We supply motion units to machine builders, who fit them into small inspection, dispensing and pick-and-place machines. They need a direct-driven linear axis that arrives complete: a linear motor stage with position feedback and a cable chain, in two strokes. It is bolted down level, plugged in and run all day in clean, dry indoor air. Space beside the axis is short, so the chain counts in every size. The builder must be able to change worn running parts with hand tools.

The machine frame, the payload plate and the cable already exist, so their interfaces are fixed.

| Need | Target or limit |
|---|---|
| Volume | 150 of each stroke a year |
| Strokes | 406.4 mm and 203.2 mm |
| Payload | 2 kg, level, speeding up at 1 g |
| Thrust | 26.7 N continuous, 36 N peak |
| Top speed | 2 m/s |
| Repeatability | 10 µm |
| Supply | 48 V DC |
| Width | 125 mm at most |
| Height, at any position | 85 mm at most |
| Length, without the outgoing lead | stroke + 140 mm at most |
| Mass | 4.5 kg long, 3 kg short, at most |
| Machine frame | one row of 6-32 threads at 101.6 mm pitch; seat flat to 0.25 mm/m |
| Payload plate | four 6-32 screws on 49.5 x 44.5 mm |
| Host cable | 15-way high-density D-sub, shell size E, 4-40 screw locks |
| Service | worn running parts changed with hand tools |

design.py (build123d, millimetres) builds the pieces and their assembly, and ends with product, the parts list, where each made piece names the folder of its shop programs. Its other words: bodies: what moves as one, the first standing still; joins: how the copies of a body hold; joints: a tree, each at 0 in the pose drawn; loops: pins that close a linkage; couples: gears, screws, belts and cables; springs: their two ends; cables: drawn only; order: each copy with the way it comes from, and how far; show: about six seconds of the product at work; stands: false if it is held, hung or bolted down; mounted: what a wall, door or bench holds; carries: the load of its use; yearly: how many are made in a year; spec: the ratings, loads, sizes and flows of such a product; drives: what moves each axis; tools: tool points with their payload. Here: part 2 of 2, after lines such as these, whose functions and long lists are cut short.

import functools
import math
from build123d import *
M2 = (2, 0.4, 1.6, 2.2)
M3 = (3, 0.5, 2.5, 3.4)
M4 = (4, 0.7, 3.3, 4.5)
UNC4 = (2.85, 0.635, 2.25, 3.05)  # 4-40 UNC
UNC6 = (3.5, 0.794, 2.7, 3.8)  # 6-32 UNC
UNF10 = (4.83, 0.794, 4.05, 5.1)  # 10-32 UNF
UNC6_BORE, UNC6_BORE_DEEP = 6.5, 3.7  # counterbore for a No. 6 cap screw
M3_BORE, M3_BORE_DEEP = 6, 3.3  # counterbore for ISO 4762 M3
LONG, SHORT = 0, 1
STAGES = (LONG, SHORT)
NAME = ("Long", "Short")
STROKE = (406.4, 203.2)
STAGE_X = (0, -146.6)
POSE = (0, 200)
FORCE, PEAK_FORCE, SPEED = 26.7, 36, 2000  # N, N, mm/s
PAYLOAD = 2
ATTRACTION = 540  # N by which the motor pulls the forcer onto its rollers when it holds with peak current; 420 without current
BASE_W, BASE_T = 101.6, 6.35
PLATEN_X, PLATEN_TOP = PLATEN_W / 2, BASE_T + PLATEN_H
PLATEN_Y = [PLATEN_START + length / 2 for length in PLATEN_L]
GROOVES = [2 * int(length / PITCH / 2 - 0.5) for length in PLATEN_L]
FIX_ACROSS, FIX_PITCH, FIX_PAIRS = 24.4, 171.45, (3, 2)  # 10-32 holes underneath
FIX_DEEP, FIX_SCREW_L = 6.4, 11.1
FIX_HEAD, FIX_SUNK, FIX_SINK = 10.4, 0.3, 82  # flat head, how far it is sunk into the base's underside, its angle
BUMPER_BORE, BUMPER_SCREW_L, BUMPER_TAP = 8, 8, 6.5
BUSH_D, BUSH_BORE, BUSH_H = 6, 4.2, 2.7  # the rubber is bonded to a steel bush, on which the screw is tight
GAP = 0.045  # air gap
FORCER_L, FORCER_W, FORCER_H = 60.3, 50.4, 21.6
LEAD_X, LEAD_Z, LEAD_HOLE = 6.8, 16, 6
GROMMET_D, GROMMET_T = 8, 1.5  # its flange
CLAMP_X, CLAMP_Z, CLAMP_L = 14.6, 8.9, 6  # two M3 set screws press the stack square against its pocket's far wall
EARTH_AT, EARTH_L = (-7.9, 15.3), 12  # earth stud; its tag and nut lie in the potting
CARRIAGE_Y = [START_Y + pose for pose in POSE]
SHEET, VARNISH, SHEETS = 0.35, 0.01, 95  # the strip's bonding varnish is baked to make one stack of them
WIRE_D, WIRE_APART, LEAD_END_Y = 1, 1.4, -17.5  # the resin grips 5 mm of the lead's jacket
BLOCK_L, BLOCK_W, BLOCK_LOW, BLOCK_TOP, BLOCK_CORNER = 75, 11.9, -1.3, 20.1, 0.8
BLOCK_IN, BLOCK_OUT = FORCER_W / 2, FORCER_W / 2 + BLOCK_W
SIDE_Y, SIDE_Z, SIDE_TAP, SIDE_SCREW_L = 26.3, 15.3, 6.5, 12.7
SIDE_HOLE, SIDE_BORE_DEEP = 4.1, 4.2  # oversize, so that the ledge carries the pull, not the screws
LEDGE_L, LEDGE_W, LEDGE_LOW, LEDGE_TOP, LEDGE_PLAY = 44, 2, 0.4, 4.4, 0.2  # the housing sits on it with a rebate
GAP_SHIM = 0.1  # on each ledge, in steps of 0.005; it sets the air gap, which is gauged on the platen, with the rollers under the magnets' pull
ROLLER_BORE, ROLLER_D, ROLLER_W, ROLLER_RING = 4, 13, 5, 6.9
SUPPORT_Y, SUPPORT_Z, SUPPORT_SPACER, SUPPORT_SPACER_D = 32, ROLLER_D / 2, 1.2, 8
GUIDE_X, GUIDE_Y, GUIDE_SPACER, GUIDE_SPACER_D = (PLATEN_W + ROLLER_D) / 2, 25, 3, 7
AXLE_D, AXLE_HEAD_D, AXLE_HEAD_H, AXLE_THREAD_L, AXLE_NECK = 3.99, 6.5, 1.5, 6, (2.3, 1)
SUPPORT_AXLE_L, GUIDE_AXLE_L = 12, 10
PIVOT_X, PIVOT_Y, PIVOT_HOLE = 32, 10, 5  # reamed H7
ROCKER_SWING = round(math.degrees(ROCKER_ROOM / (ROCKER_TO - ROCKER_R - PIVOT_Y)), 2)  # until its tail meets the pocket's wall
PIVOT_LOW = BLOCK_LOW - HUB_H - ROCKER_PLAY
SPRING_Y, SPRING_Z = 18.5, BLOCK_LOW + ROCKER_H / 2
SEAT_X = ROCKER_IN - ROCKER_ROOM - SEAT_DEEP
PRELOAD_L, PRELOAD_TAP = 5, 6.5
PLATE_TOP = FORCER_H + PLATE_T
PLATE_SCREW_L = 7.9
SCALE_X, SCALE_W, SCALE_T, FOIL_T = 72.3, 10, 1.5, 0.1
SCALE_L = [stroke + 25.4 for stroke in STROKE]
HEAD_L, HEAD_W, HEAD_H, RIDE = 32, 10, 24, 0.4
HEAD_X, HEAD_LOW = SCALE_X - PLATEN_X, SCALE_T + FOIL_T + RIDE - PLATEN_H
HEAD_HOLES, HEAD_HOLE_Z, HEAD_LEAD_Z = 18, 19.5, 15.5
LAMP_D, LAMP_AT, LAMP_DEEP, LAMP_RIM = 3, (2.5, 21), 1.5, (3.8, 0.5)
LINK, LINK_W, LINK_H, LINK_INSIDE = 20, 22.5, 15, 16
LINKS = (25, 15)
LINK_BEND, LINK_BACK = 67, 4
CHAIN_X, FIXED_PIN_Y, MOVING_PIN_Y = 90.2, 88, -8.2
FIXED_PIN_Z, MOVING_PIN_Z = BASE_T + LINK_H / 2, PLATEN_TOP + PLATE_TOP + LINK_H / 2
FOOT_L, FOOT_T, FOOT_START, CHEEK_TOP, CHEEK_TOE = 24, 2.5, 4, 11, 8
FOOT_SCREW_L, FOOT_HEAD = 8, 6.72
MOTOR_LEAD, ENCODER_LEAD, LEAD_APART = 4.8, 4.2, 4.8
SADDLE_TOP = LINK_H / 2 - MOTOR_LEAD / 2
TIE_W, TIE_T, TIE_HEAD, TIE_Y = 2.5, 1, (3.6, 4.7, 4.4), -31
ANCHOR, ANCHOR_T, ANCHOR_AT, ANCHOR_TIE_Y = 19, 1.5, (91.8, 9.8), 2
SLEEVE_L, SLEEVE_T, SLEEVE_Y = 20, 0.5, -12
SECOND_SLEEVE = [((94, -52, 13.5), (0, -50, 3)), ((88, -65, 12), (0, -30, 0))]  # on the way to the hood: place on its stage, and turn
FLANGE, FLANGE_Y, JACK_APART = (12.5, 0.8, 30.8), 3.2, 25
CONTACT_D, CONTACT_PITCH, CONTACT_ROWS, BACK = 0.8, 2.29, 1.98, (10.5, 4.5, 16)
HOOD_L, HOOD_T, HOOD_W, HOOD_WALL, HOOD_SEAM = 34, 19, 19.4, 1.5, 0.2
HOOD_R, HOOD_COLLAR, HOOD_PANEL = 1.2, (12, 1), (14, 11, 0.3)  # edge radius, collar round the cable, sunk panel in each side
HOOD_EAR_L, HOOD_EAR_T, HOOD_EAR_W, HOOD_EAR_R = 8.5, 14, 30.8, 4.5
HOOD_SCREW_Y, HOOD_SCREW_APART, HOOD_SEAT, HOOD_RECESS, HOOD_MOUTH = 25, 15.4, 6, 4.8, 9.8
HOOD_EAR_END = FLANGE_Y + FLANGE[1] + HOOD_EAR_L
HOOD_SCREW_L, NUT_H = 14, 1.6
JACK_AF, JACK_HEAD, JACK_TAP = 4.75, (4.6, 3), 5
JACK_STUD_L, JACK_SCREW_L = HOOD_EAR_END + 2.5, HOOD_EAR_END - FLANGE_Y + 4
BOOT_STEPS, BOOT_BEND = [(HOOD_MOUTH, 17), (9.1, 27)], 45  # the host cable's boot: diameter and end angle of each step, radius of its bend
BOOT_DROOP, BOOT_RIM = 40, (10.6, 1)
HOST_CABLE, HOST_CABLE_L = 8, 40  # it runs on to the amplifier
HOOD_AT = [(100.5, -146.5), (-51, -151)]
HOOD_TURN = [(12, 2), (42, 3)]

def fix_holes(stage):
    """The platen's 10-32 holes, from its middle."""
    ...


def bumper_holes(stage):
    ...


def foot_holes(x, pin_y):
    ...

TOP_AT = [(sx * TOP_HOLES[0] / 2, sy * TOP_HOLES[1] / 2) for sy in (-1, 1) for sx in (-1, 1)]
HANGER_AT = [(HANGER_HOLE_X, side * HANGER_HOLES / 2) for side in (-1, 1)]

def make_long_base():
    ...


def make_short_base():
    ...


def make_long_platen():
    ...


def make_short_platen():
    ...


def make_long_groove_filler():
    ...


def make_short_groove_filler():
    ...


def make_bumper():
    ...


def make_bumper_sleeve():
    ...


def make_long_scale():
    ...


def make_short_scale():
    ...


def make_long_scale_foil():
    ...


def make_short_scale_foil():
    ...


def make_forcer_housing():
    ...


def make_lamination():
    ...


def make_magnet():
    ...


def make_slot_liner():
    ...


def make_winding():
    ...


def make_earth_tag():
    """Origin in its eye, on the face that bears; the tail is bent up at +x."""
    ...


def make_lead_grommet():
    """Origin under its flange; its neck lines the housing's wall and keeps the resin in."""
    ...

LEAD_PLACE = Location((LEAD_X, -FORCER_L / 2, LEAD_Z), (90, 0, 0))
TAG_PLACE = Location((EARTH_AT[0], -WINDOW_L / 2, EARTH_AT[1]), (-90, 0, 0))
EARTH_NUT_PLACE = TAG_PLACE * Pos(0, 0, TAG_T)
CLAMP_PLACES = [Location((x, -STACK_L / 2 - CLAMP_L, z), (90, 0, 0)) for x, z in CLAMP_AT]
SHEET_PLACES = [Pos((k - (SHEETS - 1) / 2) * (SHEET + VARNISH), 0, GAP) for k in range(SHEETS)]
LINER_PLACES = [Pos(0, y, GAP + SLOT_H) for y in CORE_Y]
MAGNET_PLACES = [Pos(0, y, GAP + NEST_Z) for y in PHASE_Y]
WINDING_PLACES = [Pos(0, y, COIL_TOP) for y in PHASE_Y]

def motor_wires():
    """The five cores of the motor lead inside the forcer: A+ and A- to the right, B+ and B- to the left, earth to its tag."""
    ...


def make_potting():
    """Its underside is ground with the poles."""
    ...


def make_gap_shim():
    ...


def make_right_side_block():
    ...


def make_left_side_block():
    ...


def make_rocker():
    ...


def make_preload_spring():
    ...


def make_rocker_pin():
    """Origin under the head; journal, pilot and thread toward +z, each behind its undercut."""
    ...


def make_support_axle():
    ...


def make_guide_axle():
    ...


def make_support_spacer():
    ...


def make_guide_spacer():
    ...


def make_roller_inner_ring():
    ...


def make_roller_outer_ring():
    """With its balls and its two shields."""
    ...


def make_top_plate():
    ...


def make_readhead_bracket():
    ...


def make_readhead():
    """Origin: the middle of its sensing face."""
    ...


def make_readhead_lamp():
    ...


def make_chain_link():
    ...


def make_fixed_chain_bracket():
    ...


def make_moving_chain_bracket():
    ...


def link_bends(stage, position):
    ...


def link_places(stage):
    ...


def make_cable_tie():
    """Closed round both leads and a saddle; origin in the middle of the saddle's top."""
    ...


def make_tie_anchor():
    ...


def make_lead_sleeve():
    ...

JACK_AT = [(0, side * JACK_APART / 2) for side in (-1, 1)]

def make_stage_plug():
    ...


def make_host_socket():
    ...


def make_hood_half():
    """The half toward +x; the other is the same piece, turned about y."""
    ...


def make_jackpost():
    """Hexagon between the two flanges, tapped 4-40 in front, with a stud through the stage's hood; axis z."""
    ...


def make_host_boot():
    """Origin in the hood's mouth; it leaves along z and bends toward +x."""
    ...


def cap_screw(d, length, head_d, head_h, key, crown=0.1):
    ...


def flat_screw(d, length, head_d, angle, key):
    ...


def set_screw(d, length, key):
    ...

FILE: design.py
def nut(d, across_flats, height):
    with BuildPart() as hexagon:
        with BuildSketch():
            RegularPolygon(across_flats / 2, 6, major_radius=False)
            Circle(d / 2, mode=Mode.SUBTRACT)
        extrude(amount=height)
    return hexagon.part


def make_platen_screw():
    return flat_screw(UNF10[0], FIX_SCREW_L, FIX_HEAD, FIX_SINK, 3.2)


def make_side_screw():
    return cap_screw(UNC6[0], SIDE_SCREW_L, 5.7, 3.5, 2.8)


def make_plate_screw():
    return cap_screw(UNC6[0], PLATE_SCREW_L, 5.7, 3.5, 2.8)


def make_bracket_screw():
    return cap_screw(3, 8, 5.5, 3, 2.5)


def make_readhead_screw():
    return cap_screw(3, 14, 5.5, 3, 2.5)


def make_bumper_screw():
    return cap_screw(M4[0], BUMPER_SCREW_L, 7.6, 2.2, 2.5, crown=0.85)


def make_chain_screw():
    return flat_screw(3, FOOT_SCREW_L, FOOT_HEAD, 90, 2)


def make_stack_screw():
    return set_screw(3, CLAMP_L, 1.5)


def make_earth_stud():
    return set_screw(3, EARTH_L, 1.5)


def make_earth_nut():
    return nut(M3[0], 5.5, 2.4)


def make_preload_screw():
    return set_screw(5, PRELOAD_L, 2.5)


def make_hood_screw():
    return cap_screw(M2[0], HOOD_SCREW_L, 3.8, 2, 1.5)


def make_hood_nut():
    return nut(M2[0], 4, NUT_H)


def make_jackscrew():
    return cap_screw(UNC4[0], JACK_SCREW_L, *JACK_HEAD, 2.4)


def make_jackpost_nut():
    return nut(UNC4[0], JACK_AF, NUT_H)


# ---- Places

def stage_at(stage):
    return Pos(STAGE_X[stage], 0, 0)


def platen_at(stage):
    return Pos(STAGE_X[stage] + PLATEN_X, PLATEN_Y[stage], PLATEN_TOP)


def carriage_at(stage):
    return Pos(STAGE_X[stage] + PLATEN_X, CARRIAGE_Y[stage], PLATEN_TOP)


def hood_at(stage):
    lean, turn = HOOD_TURN[stage]
    height = (HOOD_EAR_W * math.cos(math.radians(lean)) + HOOD_EAR_T * math.sin(math.radians(lean))) / 2
    return Pos(*HOOD_AT[stage], height) * Rot(0, 0, turn) * Rot(0, lean, 0)


def sleeve_places(stage):
    return [stage_at(stage) * Pos(CHAIN_X, SLEEVE_Y, FIXED_PIN_Z), stage_at(stage) * Location(*SECOND_SLEEVE[stage])]


def scale_at(stage):
    return Pos(STAGE_X[stage] + SCALE_X, PLATEN_Y[stage], BASE_T)


def each(origin, *places):
    """Those places on both stages, the long one first."""
    return [origin(stage) * place for stage in STAGES for place in places or [Pos()]]


SUPPORT_PLACES = [Location((side * (BLOCK_IN - SUPPORT_SPACER - ROLLER_W), y, SUPPORT_Z), (0, side * 90, 0)) for side in (-1, 1) for y in (-SUPPORT_Y, SUPPORT_Y)]
GUIDE_PLACES = [Pos(x, y, BLOCK_LOW - GUIDE_SPACER - ROLLER_W) for x, y in ((GUIDE_X, -GUIDE_Y), (GUIDE_X, GUIDE_Y), (-GUIDE_X, 0))]
ROLLER_PLACES = SUPPORT_PLACES + GUIDE_PLACES
AXLE_TURN = Rot(180, 0, 0)
SHIM_PLACES = [Pos(side * (BLOCK_IN - LEDGE_W / 2), 0, LEDGE_TOP) for side in (-1, 1)]
SIDE_SCREW_PLACES = [Location((side * (BLOCK_OUT - SIDE_BORE_DEEP), y, SIDE_Z), (0, side * 90, 0)) for side in (-1, 1) for y in (-SIDE_Y, SIDE_Y)]
HEAD_PLACE = Pos(HEAD_X, 0, HEAD_LOW)
HEAD_SCREW_PLACES = [HEAD_PLACE * Location((HEAD_W / 2, side * HEAD_HOLES / 2, HEAD_HOLE_Z), (0, 90, 0)) for side in (-1, 1)]
FIXED_END = Pos(CHAIN_X, FIXED_PIN_Y, FIXED_PIN_Z)
MOVING_END = Pos(CHAIN_X - PLATEN_X, MOVING_PIN_Y, MOVING_PIN_Z - PLATEN_TOP)
FOOT_SCREW_PLACES = [Pos(x, y, FOOT_T - LINK_H / 2) for x, y in foot_holes(0, 0)]
TIE_PLACE = Pos(0, TIE_Y, SADDLE_TOP - LINK_H / 2)
HOST_SIDE = Rot(180, 0, 0)
BOOT_PLACE = Location((0, -HOOD_L - HOOD_COLLAR[1], 0), (90, 0, -BOOT_DROOP))
HOOD_PLACES = [end * Rot(0, half, 0) for end in (Rot(0, 0, 0), HOST_SIDE) for half in (0, 180)]

if __name__ == "__main__":
    lamination, magnet, liner, winding, potting = make_lamination(), make_magnet(), make_slot_liner(), make_winding(), make_potting()
    housing, right_block, left_block, rocker = make_forcer_housing(), make_right_side_block(), make_left_side_block(), make_rocker()
    inner_ring, outer_ring, support_axle, guide_axle = make_roller_inner_ring(), make_roller_outer_ring(), make_support_axle(), make_guide_axle()
    support_spacer, guide_spacer, rocker_pin, spring = make_support_spacer(), make_guide_spacer(), make_rocker_pin(), make_preload_spring()
    top_plate, hanger, readhead, lamp = make_top_plate(), make_readhead_bracket(), make_readhead(), make_readhead_lamp()
    link, fixed_bracket, moving_bracket = make_chain_link(), make_fixed_chain_bracket(), make_moving_chain_bracket()
    bumper, bumper_sleeve, gap_shim, grommet = make_bumper(), make_bumper_sleeve(), make_gap_shim(), make_lead_grommet()
    tie, anchor, lead_sleeve = make_cable_tie(), make_tie_anchor(), make_lead_sleeve()
    plug, socket, hood_half, boot = make_stage_plug(), make_host_socket(), make_hood_half(), make_host_boot()
    platen_screw, side_screw, plate_screw, bracket_screw = make_platen_screw(), make_side_screw(), make_plate_screw(), make_bracket_screw()
    readhead_screw, bumper_screw, chain_screw = make_readhead_screw(), make_bumper_screw(), make_chain_screw()
    stack_screw, preload_screw, hood_screw, hood_nut = make_stack_screw(), make_preload_screw(), make_hood_screw(), make_hood_nut()
    earth_stud, earth_tag, earth_nut = make_earth_stud(), make_earth_tag(), make_earth_nut()
    jackpost, jackscrew, jackpost_nut = make_jackpost(), make_jackscrew(), make_jackpost_nut()
    assembly = Compound(children=[
        stage_at(LONG) * make_long_base(),  # Long base-1
        stage_at(SHORT) * make_short_base(),  # Short base-1
        platen_at(LONG) * make_long_platen(),  # Long platen-1
        platen_at(SHORT) * make_short_platen(),  # Short platen-1
        platen_at(LONG) * make_long_groove_filler(),  # Long groove filler-1
        platen_at(SHORT) * make_short_groove_filler(),  # Short groove filler-1
        scale_at(LONG) * make_long_scale(),  # Long scale-1
        scale_at(SHORT) * make_short_scale(),  # Short scale-1
        scale_at(LONG) * Pos(0, 0, SCALE_T) * make_long_scale_foil(),  # Long scale foil-1
        scale_at(SHORT) * Pos(0, 0, SCALE_T) * make_short_scale_foil(),  # Short scale foil-1
        *[platen_at(s) * Location((x, y, FIX_SUNK - PLATEN_TOP), (180, 0, 0)) * platen_screw for s in STAGES for x, y in fix_holes(s)],  # Platen screw
        *[platen_at(s) * Pos(at) * bumper for s in STAGES for at in bumper_holes(s)],  # Bumper
        *[platen_at(s) * Pos(at) * bumper_sleeve for s in STAGES for at in bumper_holes(s)],  # Bumper sleeve
        *[platen_at(s) * Pos(*at, BUSH_H) * bumper_screw for s in STAGES for at in bumper_holes(s)],  # Bumper screw
        *[place * housing for place in each(carriage_at)],  # Forcer housing
        *[place * lamination for place in each(carriage_at, *SHEET_PLACES)],  # Lamination
        *[place * magnet for place in each(carriage_at, *MAGNET_PLACES)],  # Magnet
        *[place * liner for place in each(carriage_at, *LINER_PLACES)],  # Slot liner
        *[place * winding for place in each(carriage_at, *WINDING_PLACES)],  # Winding
        *[place * potting for place in each(carriage_at)],  # Potting
        *[place * stack_screw for place in each(carriage_at, *CLAMP_PLACES)],  # Stack screw
        *[place * grommet for place in each(carriage_at, LEAD_PLACE)],  # Lead grommet
        *[place * earth_stud for place in each(carriage_at, Location((EARTH_AT[0], -FORCER_L / 2, EARTH_AT[1]), (90, 0, 0)))],  # Earth stud
        *[place * earth_tag for place in each(carriage_at, TAG_PLACE)],  # Earth tag
        *[place * earth_nut for place in each(carriage_at, EARTH_NUT_PLACE)],  # Earth nut
        *[place * right_block for place in each(carriage_at)],  # Right side block
        *[place * left_block for place in each(carriage_at)],  # Left side block
        *[place * gap_shim for place in each(carriage_at, *SHIM_PLACES)],  # Gap shim
        *[place * side_screw for place in each(carriage_at, *SIDE_SCREW_PLACES)],  # Side screw
        *[place * inner_ring for place in each(carriage_at, *ROLLER_PLACES)],  # Roller inner ring
        *[place * outer_ring for place in each(carriage_at, *ROLLER_PLACES)],  # Roller outer ring
        *[place * AXLE_TURN * support_axle for place in each(carriage_at, *SUPPORT_PLACES)],  # Support axle
        *[place * Pos(0, 0, ROLLER_W) * support_spacer for place in each(carriage_at, *SUPPORT_PLACES)],  # Support spacer
        *[place * AXLE_TURN * guide_axle for place in each(carriage_at, *GUIDE_PLACES)],  # Guide axle
        *[place * Pos(0, 0, ROLLER_W) * guide_spacer for place in each(carriage_at, *GUIDE_PLACES)],  # Guide spacer
        *[place * rocker for place in each(carriage_at)],  # Rocker
        *[place * rocker_pin for place in each(carriage_at, Pos(-PIVOT_X, PIVOT_Y, PIVOT_LOW))],  # Rocker pin
        *[place * spring for place in each(carriage_at, Location((PRELOAD_L - BLOCK_OUT, SPRING_Y, SPRING_Z), (0, 90, 0)))],  # Preload spring
        *[place * preload_screw for place in each(carriage_at, Location((-BLOCK_OUT, SPRING_Y, SPRING_Z), (0, -90, 0)))],  # Preload screw
        *[place * top_plate for place in each(carriage_at)],  # Top plate
        *[place * plate_screw for place in each(carriage_at, *[Pos(*at, PLATE_TOP - UNC6_BORE_DEEP) for at in TOP_AT])],  # Plate screw
        *[place * hanger for place in each(carriage_at)],  # Readhead bracket
        *[place * bracket_screw for place in each(carriage_at, *[Pos(*at, PLATE_TOP - M3_BORE_DEEP) for at in HANGER_AT])],  # Bracket screw
        *[place * readhead for place in each(carriage_at, HEAD_PLACE)],  # Readhead
        *[place * lamp for place in each(carriage_at, HEAD_PLACE * Location((LAMP_AT[0], -HEAD_L / 2, LAMP_AT[1]), (90, 0, 0)))],  # Readhead lamp
        *[place * readhead_screw for place in each(carriage_at, *HEAD_SCREW_PLACES)],  # Readhead screw
        *[place * fixed_bracket for place in each(stage_at, FIXED_END)],  # Fixed chain bracket
        *[place * moving_bracket for place in each(carriage_at, MOVING_END)],  # Moving chain bracket
        *[place * link for s in STAGES for place in link_places(s)],  # Chain link
        *[end * place * chain_screw for s in STAGES for end in (stage_at(s) * FIXED_END, carriage_at(s) * MOVING_END) for place in FOOT_SCREW_PLACES],  # Chain screw
        *[place * anchor for place in each(stage_at, Pos(*ANCHOR_AT, BASE_T))],  # Tie anchor
        *[place * tie for s in STAGES for place in (stage_at(s) * Pos(CHAIN_X, ANCHOR_AT[1] + ANCHOR_TIE_Y, BASE_T + SADDLE_TOP), stage_at(s) * FIXED_END * TIE_PLACE, carriage_at(s) * MOVING_END * TIE_PLACE)],  # Cable tie
        *[place * lead_sleeve for s in STAGES for place in sleeve_places(s)],  # Lead sleeve
        *[place * plug for place in each(hood_at)],  # Stage plug
        *[place * socket for place in each(hood_at, HOST_SIDE)],  # Host socket
        *[place * hood_half for place in each(hood_at, *HOOD_PLACES)],  # Hood half
        *[place * Location((HOOD_SEAT, HOOD_SCREW_Y, HOOD_SCREW_APART / 2), (0, 90, 0)) * hood_screw for place in each(hood_at, *HOOD_PLACES)],  # Hood screw
        *[place * Location((-HOOD_SEAT, HOOD_SCREW_Y, HOOD_SCREW_APART / 2), (0, -90, 0)) * hood_nut for place in each(hood_at, *HOOD_PLACES)],  # Hood nut
        *[place * jackpost for place in each(hood_at, *[Location((0, 0, z), (-90, 0, 0)) for _, z in JACK_AT])],  # Jackpost
        *[place * jackpost_nut for place in each(hood_at, *[Location((0, HOOD_EAR_END, z), (-90, 0, 0)) for _, z in JACK_AT])],  # Jackpost nut
        *[place * jackscrew for place in each(hood_at, *[Location((0, -HOOD_EAR_END, z), (90, 0, 0)) for _, z in JACK_AT])],  # Jackscrew
        *[place * boot for place in each(hood_at, BOOT_PLACE)],  # Host boot
    ])


# ---- The product

def of(stage, piece, count=1):
    """The names of one stage's copies of a piece that each stage has count of."""
    return [f"{piece}-{stage * count + k + 1}" for k in range(count)]


def one(stage, piece):
    return f"{piece}-{stage + 1}"


def own(stage, piece):
    return f"{NAME[stage]} {piece}-1"


def called(stage, what):
    return f"{NAME[stage].lower()} {what}"


def link_copies(stage):
    return [f"Chain link-{sum(LINKS[:stage]) + k + 1}" for k in range(LINKS[stage])]


def link_bodies(stage):
    return [called(stage, f"link {k + 1}") for k in range(LINKS[stage])]


def point(place, *at):
    return [round(v, 3) for v in (place * Pos(*at)).position]


def way(place, *along):
    return [round(v, 4) for v in (Location((0, 0, 0), place.orientation) * Pos(Vector(along).normalized())).position]


def milled(folder, material="aluminium 6061-T6", finish="#2e3945 anodised"):
    return {"folder": folder, "material": material, "finish": finish}


def bought(name, material, finish, grams, **more):
    return {"bought": name, "material": material, "finish": finish, "grams": grams, **more}


def threaded(thread, start, end, male=True):
    return {"male": male, "d": thread[0], "pitch": thread[1], "from": [0, 0, start], "to": [0, 0, end]}


def shoulder_screw(length, grams):
    return bought(f"low-head shoulder screw 4 x {length}, M3 x {AXLE_THREAD_L}, with locking patch", "stainless steel 420", "stainless steel", grams,
                  threads=[threaded(M3, -length - AXLE_NECK[1], -length - AXLE_THREAD_L)])


BUMPER = "recessed bumper 12.7 x 5, polyurethane rubber 70 Shore A, with bonded steel bush for M4"
CHAIN = "cable chain 16 x 10.5, pitch 20, radius 18, zip lid, with end brackets"
ENCODER = "magnetic linear encoder readhead, 1 um, RS-422, 5 V 0.03 A, IP68, with two end limit outputs, slotted holes and green LED"
CONNECTOR = "D-sub 15-way high-density cable connector pair, 5 A, with metal hoods, cable clamps and screw locks"
pieces = {
    **{f"{name} base": milled(f"{name.lower()}_base") for name in NAME},
    **{f"{name} platen": milled(f"{name.lower()}_platen", "structural steel S355", "chrome") for name in NAME},
    **{f"{NAME[s]} groove filler": bought("epoxy resin, spread over the chrome and struck off flush while wet", "epoxy", "#9fadb8 plastic", round(0.0055 * GROOVES[s], 1)) for s in STAGES},
    **{f"{NAME[s]} scale": bought(f"magnetic scale tape 10 mm, 2 mm poles, home and limit marks, self-adhesive, {SCALE_L[s]:.0f} long", "ferrite rubber on steel", "black plastic", round(0.06 * SCALE_L[s])) for s in STAGES},
    **{f"{NAME[s]} scale foil": bought(f"cover foil 10 x 0.1, self-adhesive, {SCALE_L[s]:.0f} long", "stainless steel 304", "stainless steel", round(0.008 * SCALE_L[s], 1)) for s in STAGES},
    "Platen screw": bought("flat head socket screw 10-32 x 7/16 in", "steel", "blackened steel", 2.2, threads=[threaded(UNF10, -3.3, -FIX_SCREW_L)]),
    "Bumper": bought(BUMPER, "polyurethane rubber", "black rubber", 0.5),
    "Bumper sleeve": bought(BUMPER, "steel", "zinc steel", 0.3),
    "Bumper screw": {"bought": "ISO7380 M4x8", "finish": "blackened steel"},
    "Forcer housing": milled("forcer_housing"),
    "Lamination": {"folder": "lamination", "material": "electrical steel M270-35A", "finish": "steel"},
    "Magnet": bought("block magnet NdFeB N48H 34 x 10 x 1, magnetised through its thickness", "NdFeB", "nickel", 2.55),
    "Slot liner": bought("aramid slot paper 0.1", "aramid paper", "#e8dcb5 plastic", 0.1),
    "Winding": bought("enamelled copper wire 0.4, class H: motor coil of 60 turns, 0.8 ohm, 1.6 A", "copper", "copper", 6.7),
    "Potting": bought("epoxy potting resin, thermally conductive", "epoxy", "black plastic", 32),
    "Stack screw": {"bought": "ISO4026 M3x6", "finish": "stainless steel"},
    "Lead grommet": bought("rubber sleeve grommet for a 6 mm hole, bore 4.9", "rubber CR", "black rubber", 0.2),
    "Earth stud": {"bought": "ISO4026 M3x12", "finish": "stainless steel"},
    "Earth tag": bought("solder tag M3, tinned brass, tail bent up", "brass", "tin", 0.14),
    "Earth nut": {"bought": "ISO4032 M3", "finish": "stainless steel"},
    "Right side block": milled("right_side_block"),
    "Left side block": milled("left_side_block"),
    "Gap shim": bought(f"precision shim foil {GAP_SHIM}, stainless, cut to {LEDGE_L} x {LEDGE_W}", "stainless steel 301", "stainless steel", 0.07),
    "Side screw": bought("socket cap screw 6-32 x 1/2 in", "steel", "blackened steel", 1.4, threads=[threaded(UNC6, 0, -SIDE_SCREW_L)]),
    "Roller inner ring": {"bought": "BEARING 624", "finish": "ground steel"},
    "Roller outer ring": {"bought": "BEARING 624", "finish": "ground steel"},
    "Support axle": shoulder_screw(SUPPORT_AXLE_L, 1.8),
    "Support spacer": bought(f"shim ring 4 x {SUPPORT_SPACER_D} x {SUPPORT_SPACER}, steel, DIN 988", "steel", "steel", 0.35),
    "Guide axle": shoulder_screw(GUIDE_AXLE_L, 1.6),
    "Guide spacer": bought(f"round spacer M4 x {GUIDE_SPACER}, bore 4.2, outside {GUIDE_SPACER_D}, steel", "steel", "blackened steel", 0.6),
    "Rocker": milled("rocker"),
    "Rocker pin": {"folder": "rocker_pin", "material": "stainless steel 303", "finish": "stainless steel"},
    "Preload spring": {"folder": "preload_spring", "material": "spring steel", "finish": "steel"},
    "Preload screw": {"bought": "ISO4026 M5x5", "finish": "stainless steel"},
    "Top plate": milled("top_plate"),
    "Plate screw": bought("socket cap screw 6-32 x 5/16 in", "stainless steel 304", "stainless steel", 1.1, threads=[threaded(UNC6, 0, -PLATE_SCREW_L)]),
    "Readhead bracket": milled("readhead_bracket"),
    "Bracket screw": {"bought": "ISO4762 M3x8", "finish": "stainless steel"},
    "Readhead": bought(ENCODER, "zinc die casting", "dark grey paint", 25),
    "Readhead lamp": bought(ENCODER, "epoxy", "#30e070 plastic", 0.1),
    "Readhead screw": {"bought": "ISO4762 M3x14", "finish": "blackened steel"},
    "Fixed chain bracket": bought(CHAIN, "PA6-GF30", "black plastic", 3.5),
    "Moving chain bracket": bought(CHAIN, "PA6-GF30", "black plastic", 3.5),
    "Chain link": bought(CHAIN, "PA6-GF30", "black plastic", 3),
    "Chain screw": {"bought": "ISO10642 M3x8", "finish": "blackened steel"},
    "Tie anchor": bought("cable tie mount 19 x 19, self-adhesive", "PA6", "white plastic", 0.8),
    "Cable tie": bought("cable tie 2.5 x 100, nylon, 80 N", "PA6", "black plastic", 0.3, flexible=True),
    "Lead sleeve": bought("heat-shrink sleeve 9.5, 20 long", "polyolefin", "#4a5560 plastic", 0.3),
    "Stage plug": bought(CONNECTOR, "steel", "nickel", 6),
    "Host socket": bought(CONNECTOR, "steel", "nickel", 6),
    "Hood half": bought(CONNECTOR, "zinc", "#8d9aa3 paint", 20),
    "Hood screw": bought(CONNECTOR, "steel", "nickel", 0.4, threads=[threaded(M2, 0, -HOOD_SCREW_L)]),
    "Hood nut": bought(CONNECTOR, "steel", "nickel", 0.1, threads=[threaded(M2, 0, NUT_H, male=False)]),
    "Jackpost": bought(CONNECTOR, "brass", "nickel", 1.5, threads=[threaded(UNC4, JACK_STUD_L, FLANGE_Y), threaded(UNC4, -FLANGE_Y, JACK_TAP - FLANGE_Y, male=False)]),
    "Jackpost nut": bought(CONNECTOR, "steel", "nickel", 0.2, threads=[threaded(UNC4, 0, NUT_H, male=False)]),
    "Jackscrew": bought(CONNECTOR, "steel", "nickel", 1.1, threads=[threaded(UNC4, 0, -JACK_SCREW_L)]),
    "Host boot": bought(CONNECTOR, "PVC", "#23282e plastic", 1),
}


def stage_bodies(s):
    inner, outer = of(s, "Roller inner ring", 7), of(s, "Roller outer ring", 7)
    counts = {"Forcer housing": 1, "Lamination": SHEETS, "Magnet": 2, "Slot liner": 4, "Winding": 2, "Potting": 1, "Stack screw": 2, "Lead grommet": 1,
              "Earth stud": 1, "Earth tag": 1, "Earth nut": 1, "Right side block": 1, "Left side block": 1, "Gap shim": 2,
              "Side screw": 4, "Support axle": 4, "Support spacer": 4, "Rocker pin": 1, "Preload spring": 1, "Top plate": 1, "Plate screw": 4,
              "Readhead bracket": 1, "Bracket screw": 2, "Readhead": 1, "Readhead lamp": 1, "Readhead screw": 2, "Moving chain bracket": 1}
    axles, spacers = of(s, "Guide axle", 3), of(s, "Guide spacer", 3)
    carriage = [name for piece, count in counts.items() for name in of(s, piece, count)]
    return {
        called(s, "carriage"): carriage + inner[:6] + axles[:2] + spacers[:2] + of(s, "Chain screw", 4)[2:] + of(s, "Cable tie", 3)[2:],
        called(s, "rocker"): [one(s, "Rocker"), one(s, "Preload screw"), inner[6], axles[2], spacers[2]],
        **{called(s, f"roller {k + 1}"): [ring] for k, ring in enumerate(outer)},
        **{body: [copy] for body, copy in zip(link_bodies(s), link_copies(s))},
    }


def stage_joins(s):
    sheets, liners, windings = of(s, "Lamination", SHEETS), of(s, "Slot liner", 4), of(s, "Winding", 2)
    left, right, ties = one(s, "Left side block"), one(s, "Right side block"), of(s, "Cable tie", 3)
    return [
        [own(s, "groove filler"), own(s, "platen"), "glue"], [own(s, "scale"), own(s, "base"), "glue"], [own(s, "scale foil"), own(s, "scale"), "glue"],
        [one(s, "Tie anchor"), own(s, "base"), "glue"],
        *[[sheet, following, "glue"] for sheet, following in zip(sheets, sheets[1:])],
        *[[magnet, sheets[SHEETS // 2], "glue"] for magnet in of(s, "Magnet", 2)],
        *[[one(s, "Potting"), potted, "glue"] for potted in [one(s, "Forcer housing"), *sheets, *liners, *windings, one(s, "Lead grommet")]],
        *[[shim, block, "glue"] for shim, block in zip(of(s, "Gap shim", 2), (left, right))],
        *[[tie, one(s, saddle), "tie"] for tie, saddle in zip(ties, ("Tie anchor", "Fixed chain bracket", "Moving chain bracket"))],
    ]


def stage_joints(s):
    carriage, at, links = called(s, "carriage"), carriage_at(s), link_bodies(s)
    return [
        {"name": called(s, "travel"), "type": "slide", "on": "frame", "moves": carriage, "at": point(at, 0, 0, 0), "axis": [0, 1, 0], "range": [-POSE[s], round(STROKE[s] - POSE[s], 1)]},
        {"name": called(s, "rocker"), "type": "hinge", "on": carriage, "moves": called(s, "rocker"), "at": point(at, -PIVOT_X, PIVOT_Y, SPRING_Z), "axis": [0, 0, 1], "range": [-ROCKER_SWING, 0]},
        *[{"name": called(s, f"roller {k + 1}"), "type": "hinge", "on": called(s, "rocker") if k == 6 else carriage, "moves": called(s, f"roller {k + 1}"),
           "at": point(at * place, 0, 0, ROLLER_W / 2), "axis": way(place, 0, 0, 1)} for k, place in enumerate(ROLLER_PLACES)],
        *[{"name": body, "type": "hinge", "on": last, "moves": body, "at": point(place, 0, 0, 0), "axis": [1, 0, 0], "limp": True,
           "range": [0 if last == "frame" else round(-LINK_BACK - bend, 2), round(LINK_BEND - bend, 2)]}  # the first link lies on the base
          for body, last, place, bend in zip(links, ["frame"] + links, link_places(s), link_bends(s, POSE[s]))],
    ]


def roller_couples(s):
    turn = round(360 / (math.pi * ROLLER_D), 4)
    return [{"follows": called(s, f"roller {k + 1}"), "drive": called(s, "travel"), "ratio": sign * turn, "between": [ring, own(s, "platen")], "friction": True}
            for k, (ring, sign) in enumerate(zip(of(s, "Roller outer ring", 7), (-1, -1, 1, 1, -1, -1, 1)))]


# Ways of the two leads on the carriage, from the forcer and the readhead to the chain: point and direction
MOTOR_WAY = [((LEAD_X, LEAD_END_Y, LEAD_Z), (0, -1, 0)), ((LEAD_X, -FORCER_L / 2 - GROMMET_T, LEAD_Z), (0, -1, 0)), ((20, -48, 19), (1, -0.45, 0.35)), ((46, -57, 29.5), (1, -0.15, 0.35))]
ENCODER_WAY = [((HEAD_X, 4 - HEAD_L / 2, HEAD_LOW + HEAD_LEAD_Z), (0, -1, 0)), ((HEAD_X, -38, HEAD_LOW + HEAD_LEAD_Z), (0, -1, 0)), ((57, -56, 20), (0.55, -0.2, 0.8))]


def lead(s, side, diameter, finish, start):
    carriage, at, x = called(s, "carriage"), carriage_at(s), side * LEAD_APART / 2
    moving, fixed, hood = at * MOVING_END, stage_at(s) * FIXED_END, hood_at(s)
    return {"d": diameter, "finish": finish, "through": [
        *[[carriage, point(at, *spot), way(at, *along)] for spot, along in start],
        *[[carriage, point(moving, x, y, 0), [0, 1, 0]] for y in (TIE_Y - TIE_W, -LINK / 2)],
        *[[body, point(place, x, LINK / 2, 0), way(place, 0, -1, 0)] for body, place in reversed(list(zip(link_bodies(s), link_places(s))))],
        *[["frame", point(fixed, x, y, 0), [0, -1, 0]] for y in (-LINK / 2, TIE_Y)],
        *[["frame", point(place, x, end * SLEEVE_L / 2, 0), way(place, 0, -1, 0)] for place in sleeve_places(s) for end in (1, -1)],
        *[["frame", point(hood, 0, y, side * (HOOD_MOUTH - diameter - 0.2) / 2), way(hood, 0, -1, 0)] for y in (HOOD_L + 4, FLANGE_Y + FLANGE[1] + BACK[1])],
    ]}


def stage_cables(s):
    at, hood = carriage_at(s), hood_at(s)
    colours = ("red plastic", "green plastic", "yellow plastic", "orange plastic", "#9acd32 plastic")
    boot = [hood * BOOT_PLACE * Pos(BOOT_BEND, 0, 0) * Rot(0, angle, 0) * Pos(-BOOT_BEND, 0, 0) for angle in (0, *(end for _, end in BOOT_STEPS))]
    return [
        lead(s, -1, MOTOR_LEAD, "#7d8b96 plastic", MOTOR_WAY),
        lead(s, 1, ENCODER_LEAD, "#33383e plastic", ENCODER_WAY),
        *[{"d": WIRE_D, "finish": colour, "through": [[called(s, "carriage"), point(at, *(wire @ (k / 12))), way(at, *(wire % (k / 12)))] for k in range(13)]} for wire, colour in zip(motor_wires(), colours)],
        {"d": HOST_CABLE, "finish": "#23282e plastic", "through": [
            ["frame", point(hood, 0, -FLANGE_Y - FLANGE[1] - BACK[1], 0), way(hood, 0, -1, 0)],
            *[["frame", point(place, 0, 0, 0), way(place, 0, 0, 1)] for place in boot],
            ["frame", [*point(boot[-1], 0, 0, HOST_CABLE_L)[:2], HOST_CABLE / 2], [*way(boot[-1], 0, 0, 1)[:2], 0]]]},
    ]

def stage_order(s):
    def put(copies, come, travel=30):
        return {"put": copies if isinstance(copies, list) else [copies], "from": come, "travel": travel}

    def in_place(copies, how):
        return {"put": copies, "in_place": how}

    def roller(k, come):
        """Bearing and spacer go onto the screw, and all three into the pilot."""
        kind, n, count = ("Support", k, 4) if k < 4 else ("Guide", k - 4, 3)
        name, tip = called(s, f"axle {k + 1}"), [-v for v in come]
        steps = [{"put": [of(s, f"{kind} axle", count)[n]]}, put([inner[k], outer[k]], tip, 20), put(of(s, f"{kind} spacer", count)[n], tip, 15)]
        return [{"group": name, "steps": steps}, put("@" + name, come, 15)]

    def close_hood(k):
        screws, nuts = of(s, "Hood screw", 4), of(s, "Hood nut", 4)
        return [put(halves[k + 1], hood_left), put(screws[k], hood_right), put(nuts[k], hood_left), put(screws[k + 1], hood_left), put(nuts[k + 1], hood_right)]

    hood_left, hood_right, hood_near, hood_far = (way(hood_at(s), *along) for along in ((-1, 0, 0), (1, 0, 0), (0, -1, 0), (0, 1, 0)))
    up, down, left, right, near, far = [0, 0, 1], [0, 0, -1], [-1, 0, 0], [1, 0, 0], [0, -1, 0], [0, 1, 0]
    sheets, shims, inner, outer = of(s, "Lamination", SHEETS), of(s, "Gap shim", 2), of(s, "Roller inner ring", 7), of(s, "Roller outer ring", 7)
    side_screws, chain_screws, halves = of(s, "Side screw", 4), of(s, "Chain screw", 4), of(s, "Hood half", 4)
    return [
        # the sheets are stacked on two blades through the magnets' nests, pressed and baked
        {"group": called(s, "motor"), "steps": [
            {"put": sheets[:1]}, *[put(sheet, right, 2) for sheet in sheets[1:]], put(of(s, "Magnet", 2), right, 40),
            put(of(s, "Slot liner", 4), down, 12), in_place(of(s, "Winding", 2), "wound")]},
        {"group": called(s, "rocker"), "steps": [{"put": [one(s, "Rocker")]}, *roller(6, down)]},
        {"group": called(s, "left side"), "steps": [
            {"put": [one(s, "Left side block")]}, put("@" + called(s, "rocker"), down, 15), put(one(s, "Rocker pin"), down), *roller(0, right), *roller(1, right),
            put(one(s, "Preload spring"), left, 15), put(one(s, "Preload screw"), left, 10), put(shims[0], up, 20)]},
        {"group": called(s, "right side"), "steps": [
            {"put": [one(s, "Right side block")]}, *roller(2, left), *roller(3, left), *roller(4, down), *roller(5, down), put(shims[1], up, 20)]},
        {"group": called(s, "forcer"), "steps": [
            {"put": [one(s, "Forcer housing")]}, put("@" + called(s, "motor"), down), put(of(s, "Stack screw", 2), near, 10),
            put(one(s, "Earth stud"), near, 15), put(one(s, "Earth tag"), far, 10), put(one(s, "Earth nut"), far, 10), put(one(s, "Lead grommet"), near, 12),
            in_place([one(s, "Potting")], "poured"),  # then the poles are ground, parallel to the rebates, and a trial on the platen picks the gap shims
            put("@" + called(s, "left side"), left), put(side_screws[:2], left, 20), put("@" + called(s, "right side"), right), put(side_screws[2:], right, 20)]},
        {"group": called(s, "platen"), "steps": [{"put": [own(s, "platen")]}, in_place([own(s, "groove filler")], "poured")]},
        {"group": called(s, "bed"), "steps": [
            {"put": [own(s, "base")]}, put("@" + called(s, "platen"), up), put([f"Platen screw-{2 * sum(FIX_PAIRS[:s]) + k + 1}" for k in range(2 * FIX_PAIRS[s])], down, 15),
            put(own(s, "scale"), up, 10), put(own(s, "scale foil"), up, 10), put(one(s, "Tie anchor"), up, 10)]},
        put("@" + called(s, "bed"), up),
        put("@" + called(s, "forcer"), near if POSE[s] < STROKE[s] / 2 else far, 100),
        *[put(list(bumper), up) for bumper in zip(of(s, "Bumper", 2), of(s, "Bumper sleeve", 2))], put(of(s, "Bumper screw", 2), up),
        put(one(s, "Top plate"), up), put(of(s, "Plate screw", 4), up, 15), put(one(s, "Readhead bracket"), right, 45), put(of(s, "Bracket screw", 2), up, 15),
        put([one(s, "Readhead"), one(s, "Readhead lamp")], right, 45), put(of(s, "Readhead screw", 2), right, 20),  # on a gauge of the ride height, which is then drawn out
        put(one(s, "Fixed chain bracket"), right), put(chain_screws[:2], up, 12), put(one(s, "Moving chain bracket"), up), put(chain_screws[2:], up, 15),
        *[in_place([link], "opened") for link in link_copies(s)],  # its cheeks spring open over the pins
        in_place(of(s, "Cable tie", 3), "tied"), put(of(s, "Lead sleeve", 2), near, 15),
        {"group": called(s, "host plug"), "steps": [{"put": [one(s, "Host socket")]}, put(halves[2], hood_right), put(one(s, "Host boot"), hood_left), *close_hood(2)]},
        put(one(s, "Stage plug"), up), put(halves[0], hood_right), *close_hood(0),
        put(of(s, "Jackpost", 2), hood_near), put(of(s, "Jackpost nut", 2), hood_far, 25), put("@" + called(s, "host plug"), hood_near), put(of(s, "Jackscrew", 2), hood_near, 20),
    ]


def show_move(start, end, seconds):
    count = math.ceil(max(abs(b - a) for a, b in zip(start, end)) / 2.5)
    clock = [seconds * math.acos(1 - 2 * k / count) / math.pi for k in range(count + 1)]
    steps = []
    for k in range(1, count + 1):
        move = {}
        for s in STAGES:
            position = round(start[s] + (end[s] - start[s]) * k / count, 3)
            move[called(s, "travel")] = round(position - POSE[s], 3)
            move.update({body: round(bend - drawn, 3) for body, bend, drawn in zip(link_bodies(s), link_bends(s, position), link_bends(s, POSE[s]))})
        steps.append({"move": move, "seconds": round(clock[k] - clock[k - 1], 4), "steady": True})
    return steps


HALF_WAY, FAR_END = (STROKE[LONG] / 2, POSE[SHORT] / 2), (STROKE[LONG], 0)

product = {
    "name": "Linear stepper stages with encoder and cable chain, 406 and 203 mm",
    "yearly": 150,
    "pieces": pieces,
    "bodies": {"frame": [own(s, "base") for s in STAGES], **stage_bodies(LONG), **stage_bodies(SHORT)},
    "joins": [join for s in STAGES for join in stage_joins(s)],
    "joints": [joint for s in STAGES for joint in stage_joints(s)],
    "loops": [{"between": [link_bodies(s)[-1], called(s, "carriage")], "at": point(carriage_at(s) * MOVING_END, 0, 0, 0), "axis": [1, 0, 0]} for s in STAGES],
    "couples": [couple for s in STAGES for couple in roller_couples(s)],
    "springs": [{"copy": one(s, "Preload spring"), "from": [called(s, "rocker"), point(carriage_at(s), PRELOAD_L - BLOCK_OUT, SPRING_Y, SPRING_Z)],
                 "to": [called(s, "carriage"), point(carriage_at(s), -SEAT_X, SPRING_Y, SPRING_Z)]} for s in STAGES],
    "drives": [{"joint": called(s, "travel"), "by": [own(s, "platen"), of(s, "Winding", 2)[0]], "rated": FORCE, "peak": PEAK_FORCE, "speed": SPEED, "brake": False} for s in STAGES],
    "tools": [{"on": one(s, "Top plate"), "at": point(carriage_at(s), 0, 0, PLATE_TOP), "payload_kg": PAYLOAD} for s in STAGES],
    # Rails, from the amplifier in the host's cabinet, through the host cable and the D-sub of each stage:
    #   motor: 48 V bus, two H-bridges, 1.6 A rms and 3.5 A peak a phase; grey lead, 5 x 0.35 mm2: A+, A-, B+, B-, earth
    #   encoder: 5 V, 0.03 A; dark lead, 10 x 0.05 mm2: 5 V, 0 V; A, B and index as RS-422 pairs to the controller's counter; two end limits to the amplifier
    #   both leads are high-flex: 0.05 mm strands in a polyurethane jacket, rated for continuous flexing at the chain's 20 mm radius
    #   the earth core ends on the forcer's stud; the amplifier limits and fuses the current; the windings' 4 W leave through housing and platen
    #   there is no brake, so the motor stops the carriage: at the stop button (category 1), an end limit, a following error or a failing supply
    #   the amplifier brakes with all the current it has, fed by the carriage's own energy; a safety relay cuts the 48 V bus 0.5 s later
    #   the controller never runs faster than it can brake before the stroke's end: with 2 kg, 1 m/s at 50 mm from it and 1.5 m/s at 160 mm
    "cables": [cable for s in STAGES for cable in stage_cables(s)],
    "order": [step for s in STAGES for step in stage_order(s)],
    "show": show_move(POSE, HALF_WAY, 1.7) + show_move(HALF_WAY, FAR_END, 1.7) + show_move(FAR_END, POSE, 2.6),
    "stands": False,
    "mounted": [own(s, "base") for s in STAGES],
    "carries": [{"on": [one(s, "Top plate")], "newtons": round(9.81 * PAYLOAD)} for s in STAGES],
    "spec": {
        "grams": 6500,
        "volts": 48,
        # the pull acts on all the laminations, and through them on the resin in which they hang
        "loads": [{"on": one(s, "Potting"), "newtons": ATTRACTION, "way": [0, 0, -1], "at": point(carriage_at(s), 0, 0, GAP)} for s in STAGES],
    },
}
